**Background**

We supply rehabilitation clinics. Their physiotherapists need a wheeled gait training frame for small patients who cannot yet stand or step alone. It raises the patient from sitting to standing, then moves both legs through a walking pattern off the floor. One therapist attends it. It belongs in the middle of the price range.

**Goals**

- Patients about 1.25 to 1.4 m tall and up to 100 kg. Lower-leg length and body supports are set without tools.
- 20 to 60 steps a minute, with at least 30° of swing at the hip and 40° at the knee, and the knee nearly straight at heel strike. A shorter step, no more than 25° at the hip, for stiff joints.
- Sitting to standing within 30 s. Patients come straight from a wheelchair, whose seat is about 480 mm high.
- Half an hour of training without a mains cable.
- If power fails, the patient stays held and can be brought down by hand. One button stops all motion. Knee torque is limited to a value set for each patient.

**Constraints**

- 250 a year.
- Floor area within 1000 x 1400 mm, for clinic doors and the storage bay. Mass 95 kg.
- 24 V supply on the frame, 500 W at most.
- Loads: 1000 N on one foot support, with half the patient's weight on each foot while stepping; 500 N down on a forearm support; 300 N on any hand grip; 300 N at the calf; 200 N from a helper leaning on the front edge of the control panel.
- The patient's hands hang beside the hips, so fingers must not reach the drives.
- Indoor use on level floors. The frame rolls by hand and can be braked.

---

**What the patient's weight asks**

Three cases size the frame:
- the whole patient, 981 N, on the lowered seat behind the columns;
- 1000 N on one foot support;
- 490 N on each foot while it steps.

**1. One crank per leg moves hip and knee**

With the foot foremost, it lies about 305 mm ahead of the hip axis, so 490 N gives 149 N m there. A motor on the hip axis must hold that, and the knee needs a second motor. Two more gearmotors of 4.6 kg each add 9 kg.

I use one turning crank instead. Its 47 mm throw rocks the thigh through a 60 mm rod and a 153 mm arm. At each end of the swing, crank and hip rod lie in line, so the hip rod asks no torque there. The hip swings 24° forward and 13° back.

A second link from the same crank pin swings a rocker on the hip. A push rod takes that motion to the knee, which bends 50° in the swing and 5° as the heel lands. A second crank hole at 28 mm gives a 22° hip swing.

**2. A worm drive that holds without power**

- Need: about 30 N m at the crank with 50 kg on a foot. This is an estimate, to be tested.
- Motor: 180 W at 1800 rpm is 0.95 N m; x 60 x 0.55 gives 31 N m at 30 rpm, or 60 steps a minute.
- Gearbox: rated 40 N m, where the driver trips at 12 A.

The margin is thin, but a larger box adds mass on both sides. The worm holds the leg at a stop, and a hexagon key in the motor's tail winds it home.

**3. Legs outside the patient, feet inside**

The mechanical legs stand 275 mm from the middle and the feet 130 mm, so a foot load acts 145 mm inboard of its leg. At 1000 N that is 145 N m.

- Thigh, 45 x 30 x 3 tube: about 30 MPa in the plain tube from this moment alone.
- Hip bearings, two 6204 at 96 mm centres: the inner one takes 1000 x 205 / 96 = 2.1 kN, against a static rating of about 6.6 kN.
- Knee: bronze bushes with a PTFE lining, because the joint only rocks.
- Shank: S355, because the slot for the calf cuff weakens its rear wall.

The foot slides on a solid bar with five settings 15 mm apart, which sets the sole 660 to 720 mm under the hip. A spring pin keeps the bar in when the lever is out.

**4. A seat that lifts from between the knees**

An overhead hoist must clear a 1.4 m patient standing 125 mm up, so it starts above 1.5 m and leaves the pelvis unsupported. A seat arm pivoted between the knees leaves the rear open, and the raised seat backs the pelvis. The pivot's screw heads pass the cuffs with about 15 mm to spare.

The actuator's load is worst with the seat fully down and slid out: 981 N x 0.329 m = 322 N m. Over the actuator's 88 mm lever that is 3.7 kN, against 6 kN. The lead screw locks itself, and a knob lowers the seat by hand.

The seat beam returns this load to two front rails, 0.88 m away: about 870 N m. The rails are 30 x 30 x 4 in S355, estimated at about 150 MPa at the bolt holes.

**5. An open rear on two long feet**

A rear crossbar would block the wheelchair, so each side ends in a 45 x 20 tube with a braked caster. With the patient and half the frame on the casters, each takes about 760 N. At 372 mm behind the side rail this gives 283 N m and about 185 MPa, hence S355. The front wheels are fixed, so the frame tracks straight when pushed.

**6. Keeping fingers out of a moving slot**

The thigh enters the hip box through an opening 206 mm long. A flexible bellows would fold at every step. I use a flat acetal shutter that the thigh slides under two rails. Its push-rod slot is 8.5 mm wide.

**7. Battery, stop circuit and leads**

The frame must run without a mains cable, so a 24 V, 15 Ah battery stands in the right column. Two hip motors at 9.5 A and 1 A of control make 480 W.

The stop button drops relays that short all three motors. A strain sensor on each rocker reads the knee's moment, and a comparator drops the same relays past the patient's limit, without firmware. Two more relays on the controller keep seat and legs from moving together, also without firmware: the hips get current only with the seat up, the seat only with both legs parked.

No cable runs down a leg. The strain sensor's lead makes a loose half turn round the hip. Split grommets in open notches let the boxes come off with the leads in place.

**Making 250 a year**

- Posts, rails and legs: stock tube, sawn, drilled or bent, then welded. Castings would need patterns for few pieces.
- Plates and covers: laser-cut, with folds and rolled corners instead of drawn shapes. Many pieces serve either side when turned over.
- Bosses, shafts and housings: turned. Bores that must line up are reamed after welding.
- Pendant holder: sintered from PA12 powder, without a mould.
- Bought: gearmotors, actuator, bearings, bushes, casters, battery, screen, connectors, knobs and levers.

**Putting it together**

1. Weld the side frames, rail frame and seat beam.
2. Join the sides with the front bow; fit extensions, casters and wheels.
3. Bolt on rails and beam; pin in the seat arm and actuator.
4. Build each hip drive on the bench, with its thigh, and bolt it to the posts.
5. Fit the hip boxes, then pass each floor and shutter up the thigh.
6. Fit the battery; hang the lower legs.
7. Add handles, console, air pads, forearm rests and belts; close the columns.

For service, the console floor comes down with its boards and screen. The hip box floor slides down the thigh and bares the crank pin.

**Check against the brief**

- Patient height: to be tested. The sole sets from 660 to 720 mm under the hip, but the thigh is fixed at 340 mm, so the knees of the shortest patients may not line up. If they don't, the thigh needs a length setting too, and the push rod beside it a matching one. Taller adults do not fit.
- 100 kg while stepping: to be tested. Above about 67 kg on one rising foot (50 x 40 / 30), the long step trips the driver and the worm holds.
- Setting without tools: met for leg length, cuffs, seat, rest height and rest spacing. Eight ratchet clamp levers hold the rest bases, because their threads stand too close for hand knobs, 26 mm apart. Changing the step still needs a key.
- Step rate: 60 a minute is not shown yet. It takes the motor's full rated speed, with no margin, so it needs a test under load; slow running to be tested. If the rate falls short, the gearmotor must be chosen anew, within the 500 W.
- Joint swing: met, 37° at the hip (30° asked) and about 48° at the knee (40° asked), which is bent only 5° at heel strike; short step 22° (25° allowed).
- Sitting to standing: met as drawn, 148 mm at 6 mm/s is 25 s of the 30 s allowed. The higher seat asked for below may use a stroke of 180 mm at that speed (30 x 6).
- Wheelchair transfer: missed as a level transfer. The lowered seat is about 330 mm high, so a helper must seat the patient. That risks a fall, so the lowered seat must come up 150 mm (480 - 330), with pivot, arm and actuator worked out anew. The model below lacks this higher seat, and its release waits for it. Whether one therapist can then manage the transfer alone is to be tested.
- Half an hour: met, 360 Wh at 480 W is 45 minutes.
- Supply: 24 V is met. 500 W is met in steady running, at 480 W. At peaks, two hip motors just under their 12 A trips and 1 A of control would make 600 W, and 730 W from a battery just charged to 29.2 V. The controller's firmware, which is still to be written, must therefore hold the two hip drivers to 470 W together (500 - 29.2 x 1). This may slow heavy steps; how far is to be tested.
- Power failure, stop and knee limit: provided; to be tested, as are the relays that keep seat and legs from moving together.
- Floor area: met, about 950 x 1252 mm with the casters at their worst, within 1000 x 1400 mm.
- Mass: missed, estimated at 109 kg. The two hip drives in their boxes are about a quarter of it. Will 109 kg do for the buyer, since the frame rolls? If not, 14 kg must come off before release.
- 1000 N on a foot: to be tested.
- Endurance of the shank: missed. The weak spot is its cuff slot, estimated at -140 to +250 MPa in each step. A range of 390 MPa is likely to crack it, so the cuff bracket must clamp, by hand, round a tube without a slot. How the clamp can slide freely and still grip has to be worked out; that shank then needs an endurance test, and the clamp's grip at 300 N is to be tested. The model below still has the slot, and its release waits for the clamp.
- Forearm, grip, calf and panel loads: to be tested.
- Fingers: to be tested with a probe.
- Rolling and braking: met, with fixed front wheels and braked rear casters.
- Price: not costed. Parts and labour at 250 a year must be added up and compared with the middle of the price range before release.

design.py (build123d, millimetres) builds the pieces and their assembly, and ends with product, the parts list, where each made piece names the folder of its shop programs. Its other words: bodies: what moves as one, the first standing still; joins: how the copies of a body hold; joints: a tree, each at 0 in the pose drawn; holds_by: the pair that keeps a setting, or hand, or load; loops: pins that close a linkage; couples: gears, screws, belts and cables; rolls: how it runs on the floor; cables: drawn only; order: each copy with the way it comes from, and how far; show: about six seconds of the product at work; along: threaded on before the wire is fixed; seat: steadied by a rider; carries: the load of its use; yearly: how many are made in a year; spec: the ratings, loads, sizes and flows of such a product; drives: what moves each axis; tools: tool points with their payload; unit: two parts of one bought reducer or screw. Part 1 of 4:

FILE: design.py
"""Gait training frame: a wheeled standing frame with two crank-driven legs and a lifting seat.

x points to the patient's left, y rearward from the front of the columns, z up from the floor.
"""

from functools import cache
from math import acos, atan2, cos, degrees, dist, hypot, radians, sin, sqrt, tan

from build123d import *


LEFT, RIGHT = SIDES = (1, -1)
X, Y, Z = Vector(1, 0, 0), Vector(0, 1, 0), Vector(0, 0, 1)
ON_BASE = (Align.CENTER, Align.CENTER, Align.MIN)
UNDER_TOP = (Align.CENTER, Align.CENTER, Align.MAX)
CLEAR = {3: 3.4, 4: 4.5, 5: 5.5, 6: 6.6, 8: 9, 10: 11, 12: 13}  # clearance holes, ISO 273
COUNTERSINK = {4: 9.2, 6: 13.6}  # for ISO 10642
WASHER_T, STANDOFF_D = 1.6, 4.2
EDGE_BREAK = 0.25  # on the cut edges of sheet and tube that a hand meets

# Base
WIDTH, LENGTH, FRONT_Y = 850, 1200, -380
WALL, HEAVY_WALL, PLATE_BEND_R = 2, 3, 10
FLAT_TUBE, SLIDE_TUBE = (50, 25), (45, 20)
COLUMN_X = (WIDTH - FLAT_TUBE[0]) / 2
BASE_TOP = 115
BASE_Z = BASE_TOP - FLAT_TUBE[1] / 2
BOW_R, JOINT_Y, RAIL_END_Y = 75, -270, 450
BOW_BOLT_Y = (-255, -230)
SPIGOT_Y, SPIGOT = -295, (45, 81, 20)  # solid, so that the bolts don't crush the rail, and 1 under the bore as rolled
PLUG_WELD_D, SPIGOT_WELD_Y, SPIGOT_X = 8, -282, COLUMN_X + 0.35  # the spigot lies in the outer corners of the bore
BOW_SPACER = (12, 6.4, 3)  # it passes the rail's inner wall, so that the bolt clamps the spigot to the outer one
NUT_PLATE_T = 6
EXTENSION_Y, REAR_Y = 330, FRONT_Y + LENGTH
EXTENSION_Z = BASE_TOP - WALL - SLIDE_TUBE[1] / 2
EXTENSION_SCREWS = [(x, 432) for x in (-11, 11)]
SHIM = (36, 30, 0.8)  # under the extension's nose, dressed to fit: it takes the caster's leverage off the screws
WHEEL_D, WHEEL_W, HUB_W, AXLE_Y = 75, 36, 42, -240
FORK_T, FORK_W = 3, 60
CASTER_Y, CASTER_TRAIL, CASTER_BLOCK = 798, 24, (40, 44, 15)
CASTER_Z = EXTENSION_Z - SLIDE_TUBE[1] / 2

# Columns
POST, COLUMN_DEPTH, POST_TOP, COLUMN_TOP, COLUMN_R = 50, 390, 872, 910, 35
POST_Y = (POST / 2, COLUMN_DEPTH - POST / 2)
COLUMN_IN, COLUMN_OUT = COLUMN_X - POST / 2, COLUMN_X + POST / 2
COVER_T, COVER_SCREW_Z = 1, (135, 350, 565, 858)
SPARE_HOLE_Z, RIVET_NUT = (585, 625), (6, 11)
POST_SLEEVE = (14, 2)  # diameter and wall
BRACE_Y, BRACE_KNEE_Z, BRACE_SLOPE, BRACE_R = -150, 255, 27, 50
HANDLE_D, HANDLE_WALL, GRIP_D, FOAM_D, GRIP_BORE = 25, 1.5, 34, 30, 24.2
LOOP_Z, LOOP_SPAN, LOOP_REACH, LOOP_R = 725, 124, 150, 40

# Battery bay in the right column
BATTERY, BATTERY_X, STRAP_T, STRAP_W = (65.5, 200, 145), -392, 2, 30
STRAP_STUD_Y = [(COLUMN_DEPTH + k * (BATTERY[1] + 34)) / 2 for k in SIDES]
CASING_TOP, CASING_DEPTH, CASING_SPAN, SILL_H = 370, 16, 276, 32
LEAD_HOLE, LEAD_HOLE_D, LEAD_NOTCH = (-412, 66), 12, 8

# Front rails
RAIL, RAIL_Y, RAIL_Z, RAIL_R = 30, -195, (418, 510), 85
RAIL_WALL = 4  # 100 kg on the lowered seat gives 150 MPa at the bolt holes
RAIL_PLATE_T, RAIL_BOLT_Z, RAIL_TIE_W = 6, (385, 464, 543), 40
BEAM_BOLTS = [(x, z + dz) for z in RAIL_Z for x in (-30, 30) for dz in (-6.5, 6.5)]
CABLE_TIE_X, CABLE_TIE_Y, TIED_LEAD = (115, 305), -60, (386, POST + 4)
POWER_LEAD_D, MOTOR_LEAD_D, SENSOR_LEAD_D, WIRE_D, CORD_D = 7.5, 5, 4, 3, 3.5

# Seat
BEAM_W, BEAM_PLATE_T, GUSSET_T, LUG_T = 25, 8, 4, 5
UPRIGHT_Y = RAIL_Y + RAIL + BEAM_PLATE_T
BEAM_Y = UPRIGHT_Y + RAIL / 2
PIVOT, SEAT_SWING, PIVOT_BOSS_D = (360, RAIL_Z[0]), 85, 32
STRUT_END_Y = 300
STRUT_SLOPE = degrees(atan2(RAIL_Z[1] - RAIL_Z[0] - RAIL - 1.5, STRUT_END_Y - BEAM_Y))
LUG_R = 110
LUG = (LUG_R * sin(radians(SEAT_SWING / 2)), -LUG_R * cos(radians(SEAT_SWING / 2)))
CLEVIS, ACTUATOR_TUBE, ACTUATOR_TUBE_Y = (-175, 380), (40, 28.2), (110, 430)
ROD_EYE = (PIVOT[0] + LUG[0], PIVOT[1] + LUG[1])
ACTUATOR_L = dist(CLEVIS, ROD_EYE)
ACTUATOR_TILT = degrees(atan2(ROD_EYE[1] - CLEVIS[1], ROD_EYE[0] - CLEVIS[0]))
STROKE = ACTUATOR_L - dist(CLEVIS, (PIVOT[0] - LUG[0], ROD_EYE[1]))
ARM_START, ARM_REACH, ARM_TOP, ARM_R = 22, 173, 380, 60
ARM_SLOT, SEAT_Z = (222, 320), 287  # the slot ends before the board meets the bend of the arm
PIVOT_PIN_L, END_TAP, END_WASHER = RAIL + 2 * LUG_T - 0.4, 16, (24, 8.4, 2)
LOWERING_KNOB, KNOB_AT, KNOB_SPINDLE = (28, 12), (-26, 70, -2), (8, 14)
SEAT_PLATE, SEAT_SCREW_PITCH, SLEEVE, SLEEVE_L = (130, 250, 3), (100, 215), 35, 100
SEAT_PAD = (200, 250, 360)  # width at the knees, width at the rear, length
BOARD_T, FOAM_T, VINYL_T, T_NUT_D = 12, 25, 1, 7.5

# Legs
# With the foot plates 660 to 720 under the hips, legs, hip pads and trunk pads fit patients of about 1.25 to 1.4 m; 100 kg is what the frame and the drives bear
LEG_X, HIP, THIGH, SHANK = 275, (290, 845), 340, 380
KNEE = (HIP[0], HIP[1] - THIGH)
KNEE_PARKED = 3.5
THIGH_TUBE = (45, 30)
HIP_BOSS_D, HIP_NOSE, KNEE_BOSS_D, LINK_BOSS_D = 40, (28, 4), 32, 16
LINK_BUSH, KNEE_BUSH, PIVOT_BUSH = (10, 12, 9, 18, 1), (12, 14, 17, 20, 1), (16, 20, 12, 24, 2)  # bore, outside, length, flange, its thickness
END_PLAY, RUNNING, PRESSED = 0.25, 0.05, 0.02
KNEE_LUG, INNER_CHEEK_T, OUTER_CHEEK_T, CHEEK_BOLT_Z = (-55, 12), 6, 4, (-32, -50)
KNEE_PIN_L, KNEE_WASHER = INNER_CHEEK_T + FLAT_TUBE[0] + OUTER_CHEEK_T, (25, 10.5, 4)  # the nut seats on the pin's shoulder, not on the cheeks
SHANK_TUBE_Z, SLIDER_TOP, SLIDER_PITCH, SHANK_LEVER_Z = (-22, -295), -192, 15, -280
STOP_PIN_D, STOP_PIN_Z, STOP_SLOT_W, SLIDER_HOLES = 4, -206, 24, 5  # the pin keeps the slider in when the lever is out
CUFF_SLOT_Z, CUFF_BRACKET_Z = (-84, -150), -108
CUFF_TRAVEL, NARROW_SLOT = 15, 5  # outward only: the stud does not enter the rest of the slot, so the calf stays clear of the seat's beam
CUFF_LEVER_L, LENGTH_LEVER_L = 16, 32
FOOT_X, FOOT_W, FOOT_T, FOOT_ARM_T, TOE, HEEL = 130 - LEG_X, 130, 3, 12, -250, 40
FOOT_COLLAR, FIT_UP = (61, 36, 15), 0.4
TOE_STRAP, HEEL_STRAP = (-150, 27, 50), (11, 33, 38)  # y, z, width
WEBBING_T, STRAP_BAR, STRAP_TAIL = 3, 7, 30
PLY_T = 5  # knitted spacer fabric; cuffs and trunk pads have two plies
CUFF_R, CUFF_T, CUFF_FLAT, CUFF_H, CUFF_Z = 62, 2 * PLY_T, 30, 125, -98
SHELL_T, SHELL_H, SHELL_ARC, BRACKET_T, BRACKET_H = 2, 84, 36, 6, 44
CUFF_STRAP_T = 2
SHELL_Y = -CUFF_R - CUFF_T - CUFF_STRAP_T - SHELL_T
SHELL_Z, SHELL_RIVET_ANGLE, SHELL_RIVET_Z = -94, 26, 28
CUFF_BUCKLE_W, RIVET_WASHER = 50, (12, 4.3, 1)

# Hip drive
CRANK, CRANK_R, CRANK_T, CRANK_HUB_R, CRANK_EYE_R, FLAG_R = (145, 816), 47, 12, 16, 12, 4
SHORT_STEP_R = 28  # a second hole for the crank pin, for stiff joints: the hip then swings 22 degrees, and the knee from 5 to 30
HIP_ROD_L, HIP_LEVER, HIP_LEVER_ANGLE = 60, 153, 50  # the arm stands at this angle before the thigh
THIGH_ARM_T, THIGH_ARM_R, THIGH_ARM_BACK, ARM_STUD_D, STUD_SPIGOT_D = 12, 27, (-25, 3, 33), 22, 14
KNEE_LINK_L, ROCKER_ARMS, ROCKER_ANGLE, ROCKER_R = 180, (118, 58), 105, 28  # the long arm takes the knee link, the short one the push rod
ROCKER_BLEND_R = 40  # between the arms, where the knee's moment reverses at each step
ROD_W, ROD_T = 24, 8
ROD_BUSH, CRANK_BUSH, ROCKER_BUSH = (12, 14, 9, 20, 1), (14, 16, 9, 22, 1), (25, 28, 21.5, 35, 1.5)
ROD_PITCH, CRANK_WASHER, ROD_WASHER = 10, (20, 10.5, 2), (16, 8.4, WASHER_T)
CIRCLIP = (30, 23.9, 1.2)  # DIN 471 for 25: outside, groove, thickness
LINK_PIN_L, CRANK_PIN_L, LINK_TAP = 16, 2 * ROD_PITCH, 16
BOSS_END_X = LEG_X + FLAT_TUBE[0] / 2
ROCKER_X, ROCKER_HUB_L = BOSS_END_X + END_PLAY, ROCKER_BUSH[2] - ROCKER_BUSH[4]
CRANK_X = ROCKER_X + ROD_T + ROD_PITCH
PUSH_ROD_X, KNEE_LINK_X, HIP_ROD_X = (x - (ROD_PITCH + ROD_BUSH[4]) / 2 for x in (ROCKER_X, CRANK_X, CRANK_X - ROD_PITCH))
GAUGE, GAUGE_AT, GAUGE_PITCH = (36, 12, 8), (48, 13), 26  # the strain sensor, on the rocker's long arm
GAUGE_SCREWS = [(GAUGE_AT[0] + k * GAUGE_PITCH / 2, GAUGE_AT[1]) for k in SIDES]
GAUGE_LEAD, GAUGE_LEAD_HOLE = (228, 846), 9
DRIVE_X, BEARING_PLATE_X, DRIVE_T = 333, 241, 6  # the plates' facing sides
MOUNTS = [(POST_Y[0], 790), (POST_Y[0], 835), (POST_Y[1], 725), (POST_Y[1], 835)]
PILLARS, PILLAR_D, PILLAR_TAP = [(-84, 32), (58, 28), (76, -34)], 22, 18  # from the hip
SPACER_L, SPACER_POCKET = COLUMN_OUT - DRIVE_X - DRIVE_T, (15, 48)
BEARING = (20, 47, 14)  # 6204
BEARING_SEAT, JOURNAL, BEARING_FLOAT = BEARING[1] + 0.01, BEARING[0] + PRESSED / 2, 0.15  # H7 and k6; each outer ring floats before its lip
HIP_SEAT = BEARING[0] + 0.03  # s6 in the boss's H7 bore
HOUSING_D, HOUSING_L, HOUSING_FLANGE, HOUSING_PCD, HOUSING_LIP_D = 56, 18, (80, 5), 68, 41
HIP_BOSS_L = DRIVE_X - BEARING_PLATE_X - 2 * HOUSING_FLANGE[1]  # from inner ring to inner ring
GEAR_W, GEAR_CENTRES, GEAR_PILOT, GEAR_PCD, GEAR_RATIO = 70, 40, 60, 75, 60  # a worm gearbox of size 40
OUTPUT_D, OUTPUT_L, KEY, KEY_L, KEY_DEPTH = 18, 78, 6, 50, (3.5, 2.8)  # its hollow shaft; DIN 6885
SHAFT_COLLAR_D, SHAFT_SPIGOT_D = 25, 18
MOTOR_X, MOTOR_Y = DRIVE_X + DRIVE_T + GEAR_W / 2, CRANK[0] - GEAR_CENTRES
MOTOR_D, MOTOR_TOP, MOTOR_BOTTOM, BRUSH_Z, BRUSH_PAD, END_CAP_H = 88, 756, 628, 650, 22, 7
SENSOR_R, SENSOR_L, SENSOR_GAP, ENCODER_D, ENCODER_H, GEAR_TOP = 63, 30, 1, 28, 16, 50
SENSOR, SENSOR_X = (CRANK[0] + SENSOR_R, CRANK[1]), CRANK_X + CRANK_T + SENSOR_GAP
LEAD_LANE_X = COLUMN_IN - 9  # the sensors' leads meet the encoder inboard, clear of the cap cheek's cut edges
ENCODER_FRONT_Y, ENCODER_REAR_Y = (MOTOR_Y - k * sqrt(ENCODER_D**2 / 4 - (MOTOR_X - LEAD_LANE_X)**2) for k in SIDES)

# Hip box and air pad
BOX_X, BOX_Y, BOX_Z, BOX_T, BOX_R = 225, (10, 470), (700, 895), 1.2, 14
BOX_W, BOX_L = COLUMN_IN - BOX_T - BOX_X, BOX_Y[1] - BOX_Y[0]
BOX_SCREW, GROMMET, GROMMET_D, GROMMET_NOTCH = (456, BOX_Z[0] + BOX_T + 5), (350, 726), 24, 16
OPENING_W, OPENING_Y = 52, (140, 346)
FLOOR_BOSSES = [(BOX_X + BOX_T + 5, y) for y in (110, 390)] + [(325, BOX_Y[0] + BOX_T + 5)]
SHUTTER_W, SHUTTER_Y, SHUTTER_T, SHUTTER_PLAY = 68, (102, 414), 3, 0.3
THIGH_SLOT, ROD_SLOT_Y = (FLAT_TUBE[0] + 0.2, 35.5), (210, 257)  # the knee's boss passes the first
SHUTTER_RAIL, GUIDE_D, GUIDE_H, GUIDE_PITCH = (16, 216, 1.5), 7.1, 5, 98
GUIDE_X = [LEG_X + k * (SHUTTER_W / 2 + SHUTTER_PLAY + GUIDE_D / 2) for k in SIDES]
GUIDES = [(x, sum(OPENING_Y) / 2 + k * GUIDE_PITCH) for x in GUIDE_X for k in (-1, 0, 1)]
GUARD_Y, GUARD_L, GUARD_T, GUARD_Z, GUARD_SCREW_Z, GUARD_PITCH = 245, 182, 1, BOX_Z[0] + BOX_T + 0.5, 781, 80
GUARD_SCREWS = [(GUARD_Y + k * GUARD_PITCH / 2, GUARD_SCREW_Z) for k in SIDES]
AIR_PAD, AIR_PAD_AT, AIR_SKIN_T = (310, 170, 38), (235, 778), 1  # length, height, depth of one skin; pumped hard, the pads round out and close to about 220
STEM_Y, HOSE_D, HOSE_MOVES = 145, 7, [15, (-37, 22), (37, 178)]

# Forearm rests and trunk belt
REST_X, REST_POST_Y, GRIP_Y, GRIP_TOP = 305, (130, 440), 70, 1082
REST_BASE_T, REST_Z, REST_T, REST_W = 4, 974, 5, 110
REST_SCREW_OFFSET, REST_TAB_W = 36, 40
REST_SCREW_Y = (REST_POST_Y[0] + REST_SCREW_OFFSET, REST_POST_Y[1] - REST_SCREW_OFFSET)
REST_SCREWS = [(x, y) for y in REST_SCREW_Y for x in (272, 298)]
REST_TAB_Y, REST_TAB_L, REST_EAR_EDGE = (REST_POST_Y[0], REST_SCREW_Y[1]), 60, 10  # the drive plate's tabs; the front one has an ear for its screws
REST_PAD_Y, REST_PAD_W, REST_PAD_R = (90, 545), 136, 32
SOCKET_D, SOCKET_WALL, SOCKET_H, REST_KNOB_Z, POST_PITCH = 32, 3, 58, 935, 12
REST_POST_L, HUMP_T = 72, 10
PAD_SCREWS = [(x, y) for y in (165, 490) for x in (-26, 26)]
BELT_Y, BELT_Z, BELT_W, BELT_T, BELT_BAR, BELT_EASE = (185, 367), 931, 50, 2, 10, 0.6
BELT_X = REST_X - REST_W / 2 + 2
TRUNK_PAD, KEEPER_X, BELT_BUCKLE_W = (360, 144), 85, 70

# Console, in its own plane: the origin is the middle of the lower rear edge
CONSOLE_AT, CONSOLE_TILT = (-15, 782), 18
CONSOLE_D, CONSOLE_H, CONSOLE_R, CONSOLE_T, RIM_T = 212, 40, 90, 1.2, 1.5
RIM_H = CONSOLE_H - 2 * CONSOLE_T
BRACKET_D, BRACKET_BOTTOM, BRACKET_R, CONSOLE_BOLT_Z = 32, 665, 28, (719, 769)
LID_BOSS_D = 10
LID_BOSSES = [(s * x, y) for s in SIDES for x, y in ((110, -18), (110, -194), (230, -18), (230, -194), (398, -75))]
SOCKETS = [(280, -150), (280, -93), (280, -36), (-320, -150), (-320, -93)]  # left motor, left sensors, seat, right motor, right sensors
HIP_SOCKETS, SIGNAL_SOCKETS, LIFT_SOCKET = SOCKETS[0::3], SOCKETS[1::3], SOCKETS[2]
POWER_SOCKET, PENDANT_SOCKET, STOP_BUTTON, SWITCH = (-225, -85), (125, -85), (350, -125), (350, -55)
VENT, VENT_AT, POWER_FLANGE, PENDANT_FLANGE = (24, 8), (352, -26), (42, 36), (32, 21)
CHARGE_SOCKET_X = -153  # in the back wall
SCREEN, SCREEN_Y, SCREEN_BODY = (176, 106), -106, (190, 120, 14)
SCREEN_SCREWS = [(x, SCREEN_Y + y) for x in (-85, 85) for y in (-50, 50)]
CONTROLLER, CONTROLLER_AT = (100, 110), (-152, -106)
CONTROLLER_PLUGS = {"supply": (-43, 34), "right power": (-43, -36), "left power": (-30, -48), "seat power": (-16, -48), "right driver": (10, -50), "stop": (28, -50),
                    "left driver": (45, -36.5), "left sensors": (45, -18), "screen": (45, -2), "pendant": (45, 16), "seat driver": (45, 36), "seat sensor": (34, 50),
                    "right sensors": (18, 50), "charger": (-1, 50)}
DRIVER, DRIVER_AT = (76, 68), [(200, -150), (-252, -152), (200, -59)]  # left hip, right hip, seat
DRIVER_PLUGS = {"power": (-31, -10), "signal": (-33, 12), "motor": (31, 0)}
PCB_T, PCB_INSET, STANDOFF_H = 1.6, 4.5, 8
HANDLE_Z, HANDLE_SLOPE, HANDLE_REACH, HANDLE_R, HANDLE_END_X, FOAM_START = 848, 20, 212, 50, 180, 160
HANDLE_PLATE_T, HANDLE_SCREWS = 4, [(x, z) for x in (-17.5, 17.5) for z in (-15, 15)]
PENDANT, PENDANT_AT, PENDANT_R, PENDANT_SEAM = (66, 115, 22), (-4, 843), 9, 0.6
HOLDER_T, HOLDER_SCREWS = 6, [(-24, 798), (-24, 814)]


# Places

def along(point, way, across=None):
    """A place whose z points along way."""
    return Plane(origin=point, x_dir=across, z_dir=way).location


def side(s, x, y, z):
    return Pos(s * x, y, z)


def flipped(s):
    """Turns a piece over for the right side."""
    return Rot(0, 0 if s == LEFT else 180, 0)


def turned(s):
    """Turns a piece round for the right side."""
    return Rot(0, 0, 0 if s == LEFT else 180)


def polar(centre, r, angle):
    return (centre[0] + r * cos(radians(angle)), centre[1] + r * sin(radians(angle)))


def bearing_of(a, b):
    return degrees(atan2(b[1] - a[1], b[0] - a[0]))


def meeting(a, from_a, b, from_b, way):
    """The pin of two links that turn about a and b; way = 1 takes the one on the left of a to b."""
    span = dist(a, b)
    return polar(a, from_a, bearing_of(a, b) + way * degrees(acos((from_a**2 + span**2 - from_b**2) / (2 * from_a * span))))


def bolt_circle(centre, pcd):
    return [polar(centre, pcd / 2, a) for a in (45, 135, 225, 315)]


def corners(width, height):
    return [(x * width / 2, y * height / 2) for x in (-1, 1) for y in (-1, 1)]


def board_holes(size):
    return corners(size[0] - 2 * PCB_INSET, size[1] - 2 * PCB_INSET)


def link(x, start, end):
    """The place of a flat link that runs from start to end, both (y, z)."""
    return Pos(x, *start) * Rot(bearing_of(start, end), 0, 0)


def on_shank(s):
    return side(s, LEG_X, *KNEE) * Rot(KNEE_PARKED, 0, 0)


def on_crank(s, x):
    """z is the gearbox's output axis, pointing outward; the crank pin lies toward -x."""
    return along((s * x, *CRANK), s * X, (0, *polar((0, 0), -1, CRANK_PARKED)))


def console_z(y):
    """The height of the lower edge of the console's rim."""
    return CONSOLE_AT[1] + (CONSOLE_AT[0] - y) * tan(radians(CONSOLE_TILT)) + CONSOLE_T / cos(radians(CONSOLE_TILT))


# The parked linkage. The crank pin rocks the thigh through the hip rod, and the rocker through the knee link; rocker and push rod set the shank's angle.
# Both swing forward faster than back. The hip goes from 13 back to 24 forward; the knee bends 50 in the swing, and 5 as the heel lands, 18 degrees toe up.
THIGH_PIN = polar(HIP, HIP_LEVER, 270 - HIP_LEVER_ANGLE)
CRANK_PIN = meeting(CRANK, CRANK_R, THIGH_PIN, HIP_ROD_L, -1)
CRANK_PARKED = bearing_of(CRANK, CRANK_PIN)
ROCKER_PIN = meeting(HIP, ROCKER_ARMS[0], CRANK_PIN, KNEE_LINK_L, 1)
ROD_PIN = polar(HIP, ROCKER_ARMS[1], bearing_of(HIP, ROCKER_PIN) - ROCKER_ANGLE)
SHANK_PIN = polar(KNEE, hypot(*KNEE_LUG), bearing_of((0, 0), KNEE_LUG) + KNEE_PARKED)
PUSH_ROD_L = dist(ROD_PIN, SHANK_PIN)

ON_CONSOLE = Pos(0, *CONSOLE_AT) * Rot(-CONSOLE_TILT, 0, 0)
ON_ARM = Pos(0, *PIVOT)
ON_SEAT = ON_ARM * along((0, ARM_REACH + RAIL / 2 + WALL - SLEEVE, SEAT_Z), -Y, X)
ON_ACTUATOR = Pos(0, *CLEVIS) * Rot(ACTUATOR_TILT, 0, 0)
ON_PENDANT = along((COLUMN_OUT, *PENDANT_AT), X, Y)
PCB_PLACES = [(CONTROLLER, CONTROLLER_AT)] + [(DRIVER, at) for at in DRIVER_AT]
STANDOFFS = [(at[0] + x, at[1] + y) for size, at in PCB_PLACES for x, y in board_holes(size)]


# Sketches and features that many pieces share

def run(start, heading, moves, shift=0):
    """The edges of a flat path. A move is a length, or (angle to the left, centre-line radius); shift moves the path to its left."""
    at, edges = polar(start, shift, heading + 90), []
    for move in moves:
        if isinstance(move, tuple):
            angle, radius = move
            way = 1 if angle > 0 else -1
            r = radius - way * shift
            centre = polar(at, r, heading + way * 90)
            middle, end = (polar(centre, r, heading - way * 90 + a) for a in (angle / 2, angle))
            edges.append(Edge.make_three_point_arc(at, middle, end))
            heading += angle
        else:
            end = polar(at, move, heading)
            edges.append(Edge.make_line(at, end))
        at = end
    return edges


def u_moves(span, leg, r):
    return [leg - r, (90, r), span - 2 * r, (90, r), leg - r]


def hat_moves(span, depth, brim, r):
    return [brim - r, (90, r), depth - 2 * r, (-90, r), span - 2 * r, (-90, r), depth - 2 * r, (90, r), brim - r]


def strip(start, heading, moves, t):
    """The section of a sheet of thickness t that is bent along a path."""
    left, right = run(start, heading, moves, t / 2), run(start, heading, moves, -t / 2)
    ends = [Edge.make_line(left[0] @ 0, right[0] @ 0), Edge.make_line(left[-1] @ 1, right[-1] @ 1)]
    face = Face(Wire(left + right + ends))
    return face if face.normal_at().Z > 0 else -face


def outline(*points):
    """A polygon of (x, y) or (x, y, corner radius)."""
    with BuildSketch() as sketch:
        Polygon(*[p[:2] for p in points], align=None)
        for p in points:
            if len(p) > 2:
                fillet(sketch.vertices().sort_by_distance(p[:2])[0], p[2])
    return sketch.sketch


def hull(*circles):
    """The outline round circles (x, y, r) that are listed anticlockwise."""
    pairs = list(zip(circles, circles[1:] + circles[:1]))
    normals = [bearing_of(a, b) - degrees(acos((a[2] - b[2]) / dist(a[:2], b[:2]))) for a, b in pairs]
    edges = []
    for (a, b), here, following in zip(pairs, normals, normals[1:] + normals[:1]):
        edges.append(Edge.make_line(polar(a, a[2], here), polar(b, b[2], here)))
        edges.append(Edge.make_three_point_arc(*(polar(b, b[2], here + f * ((following - here) % 360)) for f in (0, 0.5, 1))))
    return Face(Wire(edges))


def box_section(w, h, wall=WALL):
    with BuildSketch() as sketch:
        RectangleRounded(w, h, wall + 1)
        RectangleRounded(w - 2 * wall, h - 2 * wall, 1, mode=Mode.SUBTRACT)
    return sketch.sketch


def ring(d, bore):
    with BuildSketch() as sketch:
        Circle(d / 2)
        Circle(bore / 2, mode=Mode.SUBTRACT)
    return sketch.sketch


def bent(section, start, heading, moves, plane=Plane.XY):
    """Sweeps a section, whose x lies in the plane of the bends, along a path."""
    path = Wire(run(start, heading, moves))
    first = Plane(origin=start, x_dir=(*polar((0, 0), 1, heading + 90), 0), z_dir=(*polar((0, 0), 1, heading), 0))
    sweep(plane.location * first.location * section, plane.location * path)


def spun(*profile):
    """Revolves (r, z) points about z."""
    revolve(Plane.XZ * outline(*profile), Axis.Z)


def holes(d, spots, way, depth=None):
    """Holes along way: through all, or from each spot to a depth."""
    with Locations(*[along(spot, way) for spot in spots]):
        Cylinder(d / 2, depth or 2 * WIDTH, align=ON_BASE if depth else Align.CENTER, mode=Mode.SUBTRACT)


def slot(width, start, end, way, depth):
    """A slot between two centres, cut along way to a depth."""
    start, end = Vector(start), Vector(end)
    with BuildSketch(Plane(origin=(start + end) / 2, x_dir=end - start, z_dir=way)) as sketch:
        SlotCenterToCenter((end - start).length, width)
    extrude(sketch.sketch, depth, dir=way, mode=Mode.SUBTRACT)


def brushed(as_cut, t, where=lambda at: True):
    """A sheet of thickness t whose cut edges are broken by hand on both faces, except at its round holes."""
    with BuildPart() as sheet:
        add(as_cut)
        cuts = [face.edges() for face in sheet.faces() if 2 * face.area < t * sum(edge.length for edge in face.edges())]
        rims = [edge for edges in cuts if not any(edge.is_closed for edge in edges) for edge in edges]
        chamfer([edge for edge in rims if rims.count(edge) == 1 and where(edge @ 0.5)], EDGE_BREAK)
    return sheet.part


def across(points):
    """(y, z) points as spots for holes along x."""
    return [(0, *p) for p in points]


# Base

@cache
def make_side_rail():
    with BuildPart() as rail:
        extrude(Plane.XZ * box_section(*FLAT_TUBE), RAIL_END_Y - JOINT_Y, dir=Y)
        chamfer(rail.faces().filter_by(Plane.XZ).edges(), EDGE_BREAK)  # brushed by hand
        holes(CLEAR[6], [(0, y - JOINT_Y, 0) for y in BOW_BOLT_Y], X)
        holes(BOW_SPACER[0] + 1, [(0, y - JOINT_Y, 0) for y in BOW_BOLT_Y], -X, FLAT_TUBE[0])
        holes(CLEAR[5], [(x, y - JOINT_Y, 0) for x, y in EXTENSION_SCREWS], Z)  # in both walls: one rail serves either side
    return rail.part


BOW_PATH = ((-COLUMN_X, 0), -90, u_moves(2 * COLUMN_X, JOINT_Y - FRONT_Y - FLAT_TUBE[0] / 2, BOW_R))


@cache
def make_front_bow():
    with BuildPart() as bow:
        bent(box_section(*FLAT_TUBE), *BOW_PATH)
        holes(PLUG_WELD_D, [(s * COLUMN_X, SPIGOT_WELD_Y - JOINT_Y, 0) for s in SIDES], -Z, FLAT_TUBE[1])  # plug welds to the spigots
    return bow.part


@cache
def make_bow_spigot():
    """The tapered nose reaches into the bend of the bow."""
    with BuildPart() as spigot:
        half, length, nose, taper = SPIGOT[0] / 2, SPIGOT[1], 16, 3
        extrude(outline((-half, nose), (taper - half, 0), (half - taper, 0), (half, nose), (half, length, 5), (-half, length, 5)), SPIGOT[2] / 2, both=True)
        holes(CLEAR[6], [(0, y - SPIGOT_Y, 0) for y in BOW_BOLT_Y], X)
    return spigot.part


@cache
def make_rear_extension():
    with BuildPart() as tube:
        extrude(Plane.XZ * box_section(*SLIDE_TUBE), REAR_Y - EXTENSION_Y, dir=Y)
        chamfer(tube.faces().filter_by(Plane.XZ).edges(), EDGE_BREAK)  # brushed by hand
        holes(CLEAR[5], [(x, y - EXTENSION_Y, 0) for x, y in EXTENSION_SCREWS], Z, SLIDE_TUBE[1])
        holes(PLUG_WELD_D, [(0, EXTENSION_SCREWS[0][1] - EXTENSION_Y, 0)], Z, SLIDE_TUBE[1])  # plug weld to the nut plate
        holes(CLEAR[12], [(0, CASTER_Y - EXTENSION_Y, 0)], -Z, SLIDE_TUBE[1])
    return tube.part


@cache
def make_extension_shim():
    with BuildPart() as shim:
        with BuildSketch():
            RectangleRounded(*SHIM[:2], 2)
        extrude(amount=SHIM[2])
    return shim.part


def nut_plate(width, height, size, spots):
    with BuildPart() as plate:
        with BuildSketch():
            RectangleRounded(width, height, 2)
        extrude(amount=NUT_PLATE_T)
        holes(size, spots, Z)  # tapped
    return plate.part


@cache
def make_extension_nut_plate():
    return nut_plate(38, 20, 5, [(x, 0) for x, _ in EXTENSION_SCREWS])


@cache
def make_handle_nut_plate():
    return nut_plate(POST - 6, POST - 6, 5, HANDLE_SCREWS)


@cache
def make_shank_nut_plate():
    """It slides behind the shank's slot, and is too wide to turn there."""
    return nut_plate(FLAT_TUBE[0] - 8, 28, 6, [(0, 0)])


def crush_sleeve(d, wall, length):
    """Welded through a tube and dressed flush, it bears the pull of a bolt."""
    with BuildPart() as sleeve:
        extrude(ring(d, d - 2 * wall), length)
    return sleeve.part


@cache
def make_post_sleeve():
    return crush_sleeve(*POST_SLEEVE, POST)


@cache
def make_caster_block():
    with BuildPart() as block:
        with BuildSketch(Plane.XZ):
            RectangleRounded(CASTER_BLOCK[0], CASTER_BLOCK[2], 1)
        extrude(amount=CASTER_BLOCK[1] / 2, both=True)
        holes(12, [(0, 0, 0)], Z)  # M12 caster stem
    return block.part


@cache
def make_wheel_cheek():
    top, half = BASE_TOP - FLAT_TUBE[1] - WHEEL_D / 2, FORK_W / 2
    with BuildPart() as cheek:
        extrude(Plane.YZ * outline((-half, -22, 28), (half, -22, 28), (half, top), (-half, top)), FORK_T / 2, both=True)
        holes(CLEAR[8], [(0, 0, 0)], X)
    return cheek.part


@cache
def make_tyre(width):
    with BuildPart() as tyre:
        spun((26, -width / 2), (WHEEL_D / 2, -width / 2, 7), (WHEEL_D / 2, width / 2, 7), (26, width / 2))
    return tyre.part


@cache
def make_wheel_hub(width):
    with BuildPart() as hub:
        extrude(ring(52, 12.1), width / 2, both=True)
    return hub.part


@cache
def make_axle_sleeve():
    with BuildPart() as sleeve:
        end, step = HUB_W / 2, WHEEL_W / 2 + END_PLAY
        spun((4.1, -end), (10, -end), (10, -step), (6, -step), (6, step), (10, step), (10, end), (4.1, end))
    return sleeve.part


CASTER_AXLE, CASTER_W, CASTER_FORK_W = (0, -CASTER_TRAIL, WHEEL_D / 2 - CASTER_Z), 34, 52


@cache
def make_caster_stem():
    with BuildPart() as stem:
        spun((0, 15), (6, 15), (6, 0), (17, 0), (19, -5), (6, -5), (6, -15), (0, -15))
    return stem.part


@cache
def make_thread_guard():
    with BuildPart() as guard:
        half = CASTER_FORK_W / 2
        spun((0, -half), (27, -half, 5), (27, half, 5), (0, half))
    return guard.part


@cache
def make_caster_axle():
    with BuildPart() as axle:
        half = CASTER_FORK_W / 2
        head = [(0, half + 2), (9, half + 2, 1.5), (9, half), (6, half)]
        spun(*head, *[(r, -z, *rest) for r, z, *rest in head[::-1]])
    return axle.part


@cache
def make_caster_fork():
    with BuildPart() as fork:
        extrude(Plane.YZ * hull((*CASTER_AXLE[1:], 23), (12, -22, 11), (12, -15, 9), (-18, -15, 9)), CASTER_FORK_W / 2 - 2, both=True)
        fillet(fork.faces().filter_by(Plane.YZ).edges(), 4)
        with Locations(along(CASTER_AXLE, X)):
            add(make_thread_guard())
            Cylinder(WHEEL_D / 2 + 2, CASTER_W + 1, mode=Mode.SUBTRACT)
        holes(12, [CASTER_AXLE], X)
        with Locations((0, 0, -5.1)):
            Cylinder(21, 9, align=UNDER_TOP)
        holes(12.1, [(0, 0, 0)], -Z, 15.2)
        extrude(Plane.YZ * outline((-22, -9), (-22, -15), (-48, -18), (-70, -32), (-73, -28), (-50, -12)), 15, both=True)  # brake pedal
    return fork.part


# Columns

def post(y):
    """What front and rear posts share. +x is the outer side."""
    mounts = [(0, 0, z - BASE_TOP) for at, z in MOUNTS if at == y]
    with BuildPart() as tube:
        extrude(box_section(POST, POST), POST_TOP - BASE_TOP)
        holes(RIVET_NUT[0], [(0, 0, z - BASE_TOP) for z in COVER_SCREW_Z], X, POST)  # cover
        holes(RIVET_NUT[0], [(0, 0, z - BASE_TOP) for z in COVER_SCREW_Z[:2]], -X, POST)  # battery casing
        holes(PILLAR_D, mounts, X)  # the drive's spacers pass through both walls
    return tube.part


@cache
def make_front_post():
    with BuildPart() as tube:
        add(post(POST_Y[0]))
        holes(CLEAR[8], [(0, 0, z - BASE_TOP) for z in SPARE_HOLE_Z], Y)
        holes(POST_SLEEVE[0], [(0, 0, z - BASE_TOP) for z in RAIL_BOLT_Z + CONSOLE_BOLT_Z], Y)
        holes(CLEAR[5], [(x, 0, HANDLE_Z + z - BASE_TOP) for x, z in HANDLE_SCREWS], Y)  # in both walls: one post serves either side
    return tube.part


@cache
def make_rear_post():
    with BuildPart() as tube:
        add(post(POST_Y[1]))
    return tube.part


BRACE_TANGENT = BRACE_R * tan(radians(90 - BRACE_SLOPE) / 2)
BRACE_PATH = ((0, 0), 90, [BRACE_KNEE_Z - BASE_TOP - BRACE_TANGENT, (BRACE_SLOPE - 90, BRACE_R), -BRACE_Y / cos(radians(BRACE_SLOPE)) - BRACE_TANGENT + 8])


@cache
def make_brace():
    with BuildPart() as brace:
        bent(box_section(*FLAT_TUBE[::-1]), *BRACE_PATH, Plane.YZ)
        split(bisect_by=Plane.XZ.offset(BRACE_Y))
    return brace.part


LOOP_PATH = ((0, 0), 0, u_moves(LOOP_SPAN, LOOP_REACH, LOOP_R))


@cache
def make_loop_handle():
    with BuildPart() as handle:
        bent(ring(HANDLE_D, HANDLE_D - 2 * HANDLE_WALL), *LOOP_PATH, Plane.YZ)
    return handle.part


@cache
def make_column_cap():
    moves = u_moves(COLUMN_DEPTH - WALL, COLUMN_TOP - POST_TOP - WALL / 2, COLUMN_R - WALL / 2)
    with BuildPart() as cap:
        extrude(Plane.YZ * strip((COLUMN_DEPTH - WALL / 2, 0), 90, moves, WALL), POST / 2, both=True)
    return cap.part


@cache
def make_cap_cheek():
    front, rear, top, r = WALL, COLUMN_DEPTH - WALL, COLUMN_TOP - POST_TOP - WALL, COLUMN_R - WALL
    with BuildPart() as cheek:
        extrude(Plane.YZ * outline((front, 0), (rear, 0), (rear, top, r), (front, top, r)), WALL / 2, both=True)
        with Locations((0, MOTOR_Y, CRANK[1] + GEAR_TOP - POST_TOP)):
            Box(WALL, ENCODER_D + 16, ENCODER_H + 3, align=ON_BASE, mode=Mode.SUBTRACT)  # clears the encoder
    return cheek.part


@cache
def make_column_cover():
    top = COLUMN_TOP - BASE_TOP
    with BuildPart() as cover:
        extrude(Plane.YZ * outline((0, 0, 2), (COLUMN_DEPTH, 0, 2), (COLUMN_DEPTH, top, COLUMN_R), (0, top, COLUMN_R)), COVER_T / 2, both=True)
        holes(CLEAR[4], [(0, y, z - BASE_TOP) for y in POST_Y for z in COVER_SCREW_Z], X)
    return cover.part


@cache
def battery_casing_as_cut():
    """Its lid fills the room between the posts and the cover; the battery's lead is laid into an open notch."""
    t, r, height = COVER_T, 1.5 * COVER_T, CASING_TOP - BASE_TOP
    brim, fold, between, far = 44, CASING_SPAN / 2 - 6, COLUMN_DEPTH / 2 - POST - 0.5, 0.5 - POST
    lead = (LEAD_HOLE[0] + COLUMN_IN, LEAD_HOLE[1] - COLUMN_DEPTH / 2, height - 4)
    with BuildPart() as casing:
        extrude(strip((t / 2, CASING_SPAN / 2 + brim), -90, hat_moves(CASING_SPAN, CASING_DEPTH, brim, r), t), height - 6)
        extrude(Plane.XZ * strip((CASING_DEPTH + t / 2, height - 6), 90, [6 - r - t / 2, (90, r), CASING_DEPTH], t), fold, both=True)
        extrude(Plane.XY.offset(height) * outline((far, -between), (0, -between), (0, between), (far, between)), t, dir=-Z)
        holes(CLEAR[4], [(0, y - COLUMN_DEPTH / 2, z - BASE_TOP) for y in POST_Y for z in COVER_SCREW_Z[:2]], X)
        holes(LEAD_HOLE_D, [lead], Z, 8)
        slot(LEAD_NOTCH, lead, (-2 * POST, *lead[1:]), Z, 8)
    return casing.part


@cache
def make_battery_casing():
    return brushed(battery_casing_as_cut(), COVER_T)


@cache
def make_casing_sill():
    """It doubles the casing's free lower edge."""
    half = CASING_SPAN / 2 - 3
    with BuildPart() as sill:
        extrude(Plane.YZ * outline((-half, 0, 2), (half, 0, 2), (half, SILL_H, 2), (-half, SILL_H, 2)), COVER_T, dir=X)
        chamfer(sill.edges().group_by(Axis.X)[-1], EDGE_BREAK)  # brushed by hand
    return sill.part


@cache
def make_battery_strap():
    span = BATTERY[1] + STRAP_T + 0.4
    with BuildPart() as strap:
        extrude(Plane.YZ * strip((-span / 2 - 24, STRAP_T / 2), 0, hat_moves(span, BATTERY[2], 24, 1.5 * STRAP_T), STRAP_T), STRAP_W / 2, both=True)
        holes(CLEAR[5], [(0, y - COLUMN_DEPTH / 2, 0) for y in STRAP_STUD_Y], Z)
    return strap.part


@cache
def make_battery():
    with BuildPart() as battery:
        Box(*BATTERY, align=ON_BASE)
        fillet(battery.edges(), 3)
    return battery.part


# Front rails and seat beam

RAIL_PATH = ((-COLUMN_X, 0), -90, u_moves(2 * COLUMN_X, -RAIL_Y - RAIL_PLATE_T, RAIL_R))


@cache
def make_front_rail():
    with BuildPart() as rail:
        bent(box_section(RAIL, RAIL, RAIL_WALL), *RAIL_PATH)
        holes(CLEAR[6], [(x, 0, z - RAIL_Z[0]) for x, z in BEAM_BOLTS[:4]], Y)
    return rail.part


@cache
def make_rail_plate():
    with BuildPart() as plate:
        with BuildSketch(Plane.XZ):
            with Locations((0, RAIL_BOLT_Z[1] - RAIL_Z[0])):
                RectangleRounded(POST - 6, RAIL_BOLT_Z[2] - RAIL_BOLT_Z[0] + 28, 8)
        extrude(amount=RAIL_PLATE_T)
        holes(CLEAR[8], [(0, 0, z - RAIL_Z[0]) for z in RAIL_BOLT_Z], Y)
    return plate.part


@cache
def make_rail_tie():
    with BuildPart() as tie:
        extrude(box_section(RAIL_TIE_W, RAIL), RAIL_Z[1] - RAIL_Z[0] - RAIL)
    return tie.part

@cache
def make_beam_plate():
    pitch = RAIL_Z[1] - RAIL_Z[0]
    half = [(42, -RAIL / 2, 4), (42, RAIL / 2, 4), (RAIL_TIE_W / 2, RAIL / 2, 3), (RAIL_TIE_W / 2, pitch - RAIL / 2, 3), (42, pitch - RAIL / 2, 4), (42, pitch + RAIL / 2, 4)]
    with BuildPart() as plate:
        extrude(Plane.XZ * outline(*half, *[(-x, z, r) for x, z, r in half[::-1]]), BEAM_PLATE_T, dir=Y)
        holes(CLEAR[6], [(x, 0, z - RAIL_Z[0]) for x, z in BEAM_BOLTS], Y)
    return plate.part


@cache
def make_beam_upright():
    with BuildPart() as upright:
        extrude(box_section(RAIL, RAIL, HEAVY_WALL), RAIL_Z[1] - RAIL_Z[0] + RAIL)
    return upright.part


@cache
def make_seat_beam():
    with BuildPart() as beam:
        extrude(Plane.XZ * box_section(BEAM_W, RAIL), PIVOT[0] - BEAM_Y - 7, dir=Y)
        holes(PIVOT_BOSS_D, [(0, PIVOT[0] - BEAM_Y, 0)], X)  # saddle for the pivot boss
    return beam.part


STRUT_L = (STRUT_END_Y - BEAM_Y) / cos(radians(STRUT_SLOPE))
ON_STRUT = Pos(0, BEAM_Y, RAIL_Z[1] - 1) * Rot(-STRUT_SLOPE, 0, 0)


@cache
def make_seat_strut():
    with BuildPart() as strut:
        extrude(Plane.XZ.offset(5) * box_section(BEAM_W, RAIL), STRUT_L + 5, dir=Y)
        split(bisect_by=Plane.XZ.rotated((STRUT_SLOPE, 0, 0)), keep=Keep.BOTTOM)
    return strut.part


@cache
def make_beam_gusset():
    with BuildPart() as gusset:
        extrude(Plane.YZ * outline((-80, -7, 5), (12, -7, 5), (12, 8, 5), (-6, 38, 5), (-80, 48, 5)), GUSSET_T / 2, both=True)
    return gusset.part


@cache
def make_clevis_tab():
    with BuildPart() as tab:
        extrude(Plane.YZ * outline((-15, -15, 14), (25, -15, 20), (25, 55, 4), (5, 55, 4), (5, 17, 3), (-15, 17, 14)), LUG_T / 2, both=True)
        holes(10, [(0, 0, 0)], X)
    return tab.part


def boss(d, bore, length):
    """A turned sleeve about z, with lead-ins."""
    with BuildPart() as sleeve:
        extrude(ring(d, bore), length / 2, both=True)
        chamfer(sleeve.edges().filter_by(GeomType.CIRCLE), 0.5)
    return sleeve.part


PIVOT_BOSS_L = RAIL - 2 * (PIVOT_BUSH[4] + END_PLAY)


@cache
def make_pivot_boss():
    return boss(PIVOT_BOSS_D, PIVOT_BUSH[1], PIVOT_BOSS_L)


@cache
def make_pivot_pin():
    """A little shorter than the lugs are wide, so that its end screws clamp it between them."""
    with BuildPart() as pin:
        Cylinder((PIVOT_BUSH[0] - RUNNING) / 2, PIVOT_PIN_L)
        chamfer(pin.edges().filter_by(GeomType.CIRCLE), 0.5)
        holes(6.8, [(0, 0, 0)], Z)
        for end in SIDES:
            holes(8, [(0, 0, end * PIVOT_PIN_L / 2)], -end * Z, END_TAP)  # M8
    return pin.part


@cache
def make_tube_plug(w, h, wall):
    with BuildPart() as plug:
        with BuildSketch():
            RectangleRounded(w, h, wall + 1)
        extrude(amount=3)
        with BuildSketch():
            RectangleRounded(w - 2 * wall + 0.2, h - 2 * wall + 0.2, 1.1)  # over its ribs
        extrude(amount=-10)
    return plug.part


# Seat

ARM_PATH = ((ARM_START, 0), 0, [ARM_REACH - ARM_START - ARM_R, (90, ARM_R), ARM_TOP - ARM_R])


@cache
def make_seat_arm():
    with BuildPart() as arm:
        bent(box_section(RAIL, RAIL, HEAVY_WALL), *ARM_PATH, Plane.YZ)
        slot(CLEAR[8], *[(0, ARM_REACH, z) for z in ARM_SLOT], Y, RAIL)
    return arm.part


@cache
def make_seat_lug():
    with BuildPart() as lug:
        extrude(Plane.YZ * hull((0, 0, 19), (*LUG, 15), (88, 2, 7)), LUG_T / 2, both=True)
        holes(PIVOT_BUSH[0], [(0, 0, 0)], X)
        holes(10, [(0, *LUG)], X)
    return lug.part


@cache
def make_seat_plate():
    with BuildPart() as plate:
        with BuildSketch():
            RectangleRounded(*SEAT_PLATE[:2], 10)
            with Locations(*corners(*SEAT_SCREW_PITCH)):
                Circle(CLEAR[6] / 2, mode=Mode.SUBTRACT)
        extrude(amount=SEAT_PLATE[2])
    return plate.part


@cache
def make_seat_sleeve():
    with BuildPart() as sleeve:
        extrude(Plane.XZ * box_section(SLEEVE, SLEEVE), SLEEVE_L / 2, both=True)
        holes(CLEAR[8], [(0, 0, 0)], -Z, SLEEVE)
    return sleeve.part


@cache
def make_slide_nut():
    """Its spring bears on the arm's far wall, so that it stays behind the slot when the knob is out."""
    with BuildPart() as nut:
        Box(20, 30, 8, align=ON_BASE)
        holes(8, [(0, 0, 0)], Z)
        extrude(Plane.XY.offset(8) * ring(14, 12), RAIL - 2 * HEAVY_WALL - 8)
    return nut.part


def seat_outline(inset):
    narrow, wide, half = (size / 2 - inset for size in SEAT_PAD)
    r = 40 - inset
    return outline((-narrow, -half, r), (narrow, -half, r), (wide, half, r), (-wide, half, r))


@cache
def make_seat_board():
    with BuildPart() as board:
        extrude(seat_outline(VINYL_T), BOARD_T)
        holes(T_NUT_D, corners(*SEAT_SCREW_PITCH), Z)
    return board.part


@cache
def make_seat_foam():
    with BuildPart() as foam:
        extrude(seat_outline(VINYL_T + 3), FOAM_T)
    return foam.part


@cache
def seat_form(inset):
    with BuildPart() as form:
        extrude(seat_outline(inset), BOARD_T + FOAM_T + VINYL_T - inset)
        fillet(form.edges().group_by(Axis.Z)[-1], 12 - inset)
    return form.part


@cache
def make_seat_cover():
    with BuildPart() as cover:
        add(seat_form(0))
        add(seat_form(VINYL_T), mode=Mode.SUBTRACT)
    return cover.part


@cache
def make_actuator_case():
    """The origin is the rear eye; the rod runs along y."""
    with BuildPart() as case:
        extrude(Plane.YZ * hull((0, 0, 12), (40, 0, 12)), RAIL / 2 - END_PLAY, both=True)
        extrude(Plane.YZ * outline((36, -20, 6), (95, -30, 10), (200, -30, 8), (215, -22), (265, -22), (265, 22), (95, 22, 10), (36, 17, 6)), 26, both=True)
        with Locations((0, 150, -12)):
            Cylinder(37.5, 82, align=UNDER_TOP)  # motor
            Cylinder(10, 87, align=UNDER_TOP)
        with Locations((0, 150, -58)):
            Cylinder(39, 36, align=UNDER_TOP)  # its cap
        fillet(case.edges().filter_by(GeomType.CIRCLE).group_by(Axis.Z)[1].sort_by(SortBy.RADIUS)[-1], 7)
        holes(10, [(0, 0, 0)], X)
        holes(KNOB_SPINDLE[0] - PRESSED, [KNOB_AT], X, KNOB_SPINDLE[1] + 1)
        holes(ACTUATOR_TUBE[1], [(0, 95, 0)], Y, 200)
        holes(ACTUATOR_TUBE[0] - PRESSED, [(0, ACTUATOR_TUBE_Y[0], 0)], Y, 200)
    return case.part


@cache
def make_lowering_knob():
    """Pushed in and turned, it winds the actuator's screw down without power."""
    with BuildPart() as knob:
        Cylinder(LOWERING_KNOB[0] / 2, LOWERING_KNOB[1], align=ON_BASE)
        with PolarLocations(LOWERING_KNOB[0] / 2 + 2, 6):
            Cylinder(4, LOWERING_KNOB[1], align=ON_BASE, mode=Mode.SUBTRACT)
        Cylinder(KNOB_SPINDLE[0] / 2, KNOB_SPINDLE[1], align=UNDER_TOP)
    return knob.part


@cache
def make_actuator_tube():
    with BuildPart() as tube:
        extrude(Plane.XZ.offset(-ACTUATOR_TUBE_Y[0]) * ring(*ACTUATOR_TUBE), ACTUATOR_TUBE_Y[1] - ACTUATOR_TUBE_Y[0], dir=Y)
    return tube.part


@cache
def make_actuator_rod():
    """The origin is the eye."""
    with BuildPart() as rod:
        with Locations(along((0, 14, 0), -Y)):
            Cylinder(14, 370, align=ON_BASE)
        with Locations(along((0, 0, 0), X)):
            Cylinder(9, RAIL - 2 * END_PLAY)
        holes(10, [(0, 0, 0)], X)
    return rod.part


# Hip drive

def drive_plate():
    """The left one. x = 0 is its inner face, y and z are measured from the hip.
    The crank bends it to and fro between the gearbox and the front pillar, so the edge runs in a wide blend there."""
    shifted = lambda points: [(y - HIP[0], z - HIP[1], *r) for y, z, *r in points]
    tab_root, r = 868, PLATE_BEND_R + DRIVE_T / 2
    shape = [(13, 766, 8), (305, 766, 20), (335, 710, 12), (380, 710, 12), (380, 805, 10), (434, 830, 8), (434, tab_root, 4), (372, tab_root, 3), (372, 890, 6),
             (200, 890, 12), (174, tab_root, 40), (13, tab_root, 8)]
    tab = strip((DRIVE_T / 2, tab_root - HIP[1]), 90, [BOX_Z[1] - BOX_T - DRIVE_T / 2 - r - tab_root, (90, r), REST_TAB_L], DRIVE_T)
    tip, heel = -PLATE_BEND_R - REST_TAB_L, REST_SCREWS[1][0] + REST_EAR_EDGE - DRIVE_X
    root, end = REST_TAB_Y[0] + REST_TAB_W / 2 - HIP[0], REST_SCREW_Y[0] + REST_EAR_EDGE - HIP[0]
    ear = outline((tip, root), (heel + DRIVE_T, root), (heel, root + DRIVE_T, 6), (heel, end, 8), (tip, end, 8))
    gear_screws = across(shifted(bolt_circle(CRANK, GEAR_PCD)))
    with BuildPart() as plate:
        extrude(Plane.YZ * outline(*shifted(shape)), DRIVE_T, dir=X)
        extrude(Plane.YZ * outline(*shifted([(48, 788, 10), (104, 788, 10), (104, 846, 10), (48, 846, 10)])), DRIVE_T, dir=X, mode=Mode.SUBTRACT)  # lightens it
        for y in REST_TAB_Y:
            extrude(Plane.XZ.offset(HIP[0] - y) * tab, REST_TAB_W / 2, both=True)
        extrude(Plane.XY.offset(BOX_Z[1] - BOX_T - HIP[1]) * ear, DRIVE_T, dir=-Z)
        holes(HOUSING_D + 0.2, [(0, 0, 0)], X)
        holes(6, across(bolt_circle((0, 0), HOUSING_PCD)), X)  # M6
        holes(CLEAR[8], across(PILLARS + shifted(MOUNTS)), X)
        holes(8, across(shifted([SENSOR])), X)  # M8 x 1
        holes(4, across(shifted(GUARD_SCREWS)), X)  # M4
        holes(GAUGE_LEAD_HOLE, across(shifted([GAUGE_LEAD])), X)
        holes(GEAR_PILOT + 0.2, across(shifted([CRANK])), X)
        with Locations(*[along(spot, -X) for spot in gear_screws]):
            CounterSinkHole(CLEAR[6] / 2, COUNTERSINK[6] / 2, DRIVE_T, 90)
        holes(6, [(x - DRIVE_X, y - HIP[0], 0) for x, y in REST_SCREWS], Z)  # M6
    return plate.part


@cache
def make_left_drive_plate():
    return drive_plate()


@cache
def make_right_drive_plate():
    return mirror(drive_plate(), Plane.YZ)


@cache
def make_bearing_plate():
    front, top, low = [(*p, PILLAR_D / 2 + 1) for p in PILLARS]
    with BuildPart() as plate:
        extrude(Plane.YZ * hull(front, (-24, -26, 12), low, top), DRIVE_T / 2, both=True)
        holes(HOUSING_D + 0.2, [(0, 0, 0)], X)
        holes(6, across(bolt_circle((0, 0), HOUSING_PCD)), X)  # M6
        holes(CLEAR[8], across(PILLARS), X)
    return plate.part


SEAT_DEPTH, HIP_SEAT_L = BEARING[2] + BEARING_FLOAT, HIP_BOSS_L - 2 * HIP_NOSE[1]


@cache
def make_bearing_housing():
    """The seat opens at z = 0."""
    seat, body, lip, (flange, flange_t) = BEARING_SEAT / 2, HOUSING_D / 2, HOUSING_LIP_D / 2, HOUSING_FLANGE
    with BuildPart() as housing:
        spun((seat + 0.5, 0), (flange / 2, 0), (flange / 2, flange_t), (body, flange_t), (body, HOUSING_L - 0.5), (body - 0.5, HOUSING_L),
             (lip, HOUSING_L), (lip, SEAT_DEPTH), (seat, SEAT_DEPTH), (seat, 0.5))
        holes(CLEAR[6], bolt_circle((0, 0), HOUSING_PCD), Z)
    return housing.part


@cache
def make_hip_shaft():
    """It is pressed through the hip boss, and the bearings onto it against the boss's noses."""
    with BuildPart() as shaft:
        Cylinder(JOURNAL / 2, HIP_BOSS_L + 2 * BEARING[2])
        chamfer(shaft.edges().filter_by(GeomType.CIRCLE), 0.5)
        Cylinder(HIP_SEAT / 2, HIP_SEAT_L)
    return shaft.part


@cache
def make_ring(d, bore, width):
    with BuildPart() as part:
        extrude(ring(d, bore), width)
    return part.part


PILLAR_L = DRIVE_X - BEARING_PLATE_X


@cache
def make_pillar():
    with BuildPart() as pillar:
        Cylinder(PILLAR_D / 2, PILLAR_L)
        chamfer(pillar.edges().filter_by(GeomType.CIRCLE), 0.5)
        for end in SIDES:
            holes(8, [(0, 0, end * PILLAR_L / 2)], -end * Z, PILLAR_TAP)  # M8
            holes(6.8, [(0, 0, end * PILLAR_L / 2)], -end * Z, PILLAR_TAP + 4)
    return pillar.part


@cache
def make_drive_spacer():
    """It is welded into both walls of a post; the bolt's head lies in the pocket at +z."""
    with BuildPart() as spacer:
        add(boss(PILLAR_D, CLEAR[8], SPACER_L))
        holes(SPACER_POCKET[0], [(0, 0, SPACER_L / 2)], -Z, SPACER_POCKET[1])
    return spacer.part


@cache
def make_crank():
    """The flag stands before the home sensor when the leg is parked."""
    with BuildPart() as crank:
        extrude(hull((-CRANK_R, 0, CRANK_EYE_R), (0, 0, CRANK_HUB_R)), CRANK_T / 2, both=True)
        extrude(hull((0, 0, CRANK_EYE_R), (*polar((0, 0), SENSOR_R, 180 - CRANK_PARKED), FLAG_R)), CRANK_T / 2, both=True)
        holes(SHAFT_SPIGOT_D, [(0, 0, 0)], Z)
        holes(10, [(-r, 0, 0) for r in (CRANK_R, SHORT_STEP_R)], Z)  # M10, crank pin
    return crank.part


# Along the crank shaft, from its shoulder at the gearbox
COLLAR_L, SHAFT_END, KEY_Z = MOTOR_X - OUTPUT_L / 2 - CRANK_X - CRANK_T, OUTPUT_L - 0.5, (9, 3 + KEY_L)
KEY_FLOOR, SPIGOT_L = OUTPUT_D / 2 - KEY_DEPTH[0], CRANK_T - 2


@cache
def make_crank_shaft():
    """The crank is welded to its collar; the end screw draws the collar against the hollow shaft."""
    shaft, collar, spigot, back = (OUTPUT_D - PRESSED) / 2, SHAFT_COLLAR_D / 2, (SHAFT_SPIGOT_D - RUNNING) / 2, -COLLAR_L - SPIGOT_L
    with BuildPart() as part:
        spun((0, back), (spigot - 0.5, back), (spigot, back + 0.5), (spigot, -COLLAR_L), (collar, -COLLAR_L), (collar, 0), (shaft, 0, 0.5),
             (shaft, SHAFT_END - 0.5), (shaft - 0.5, SHAFT_END), (0, SHAFT_END))
        slot(KEY, *[(KEY_FLOOR, 0, z) for z in KEY_Z], X, KEY)
        holes(8, [(0, 0, SHAFT_END)], -Z, END_TAP)  # M8
        holes(6.8, [(0, 0, SHAFT_END)], -Z, END_TAP + 4)
    return part.part


@cache
def make_key():
    with BuildPart() as key:
        with BuildSketch(Plane.YZ):
            SlotOverall(KEY_L, KEY, rotation=90)
        extrude(amount=KEY)
    return key.part


def crank_rod(length):
    """The origin is the crank pin."""
    with BuildPart() as rod:
        extrude(Plane.YZ * hull((0, 0, ROD_W / 2 + 1), (length, 0, ROD_W / 2)), ROD_T / 2, both=True)
        holes(CRANK_BUSH[1], [(0, 0, 0)], X)
        holes(ROD_BUSH[1], [(0, length, 0)], X)
    return rod.part


@cache
def make_hip_rod():
    return crank_rod(HIP_ROD_L)


@cache
def make_knee_link():
    return crank_rod(KNEE_LINK_L)


@cache
def make_push_rod():
    """The origin is its pin on the rocker."""
    with BuildPart() as rod:
        extrude(Plane.YZ * hull((0, 0, ROD_W / 2), (PUSH_ROD_L, 0, ROD_W / 2)), ROD_T / 2, both=True)
        holes(ROD_BUSH[1], [(0, 0, 0)], X)
        holes(LINK_BUSH[1], [(0, PUSH_ROD_L, 0)], X)
    return rod.part
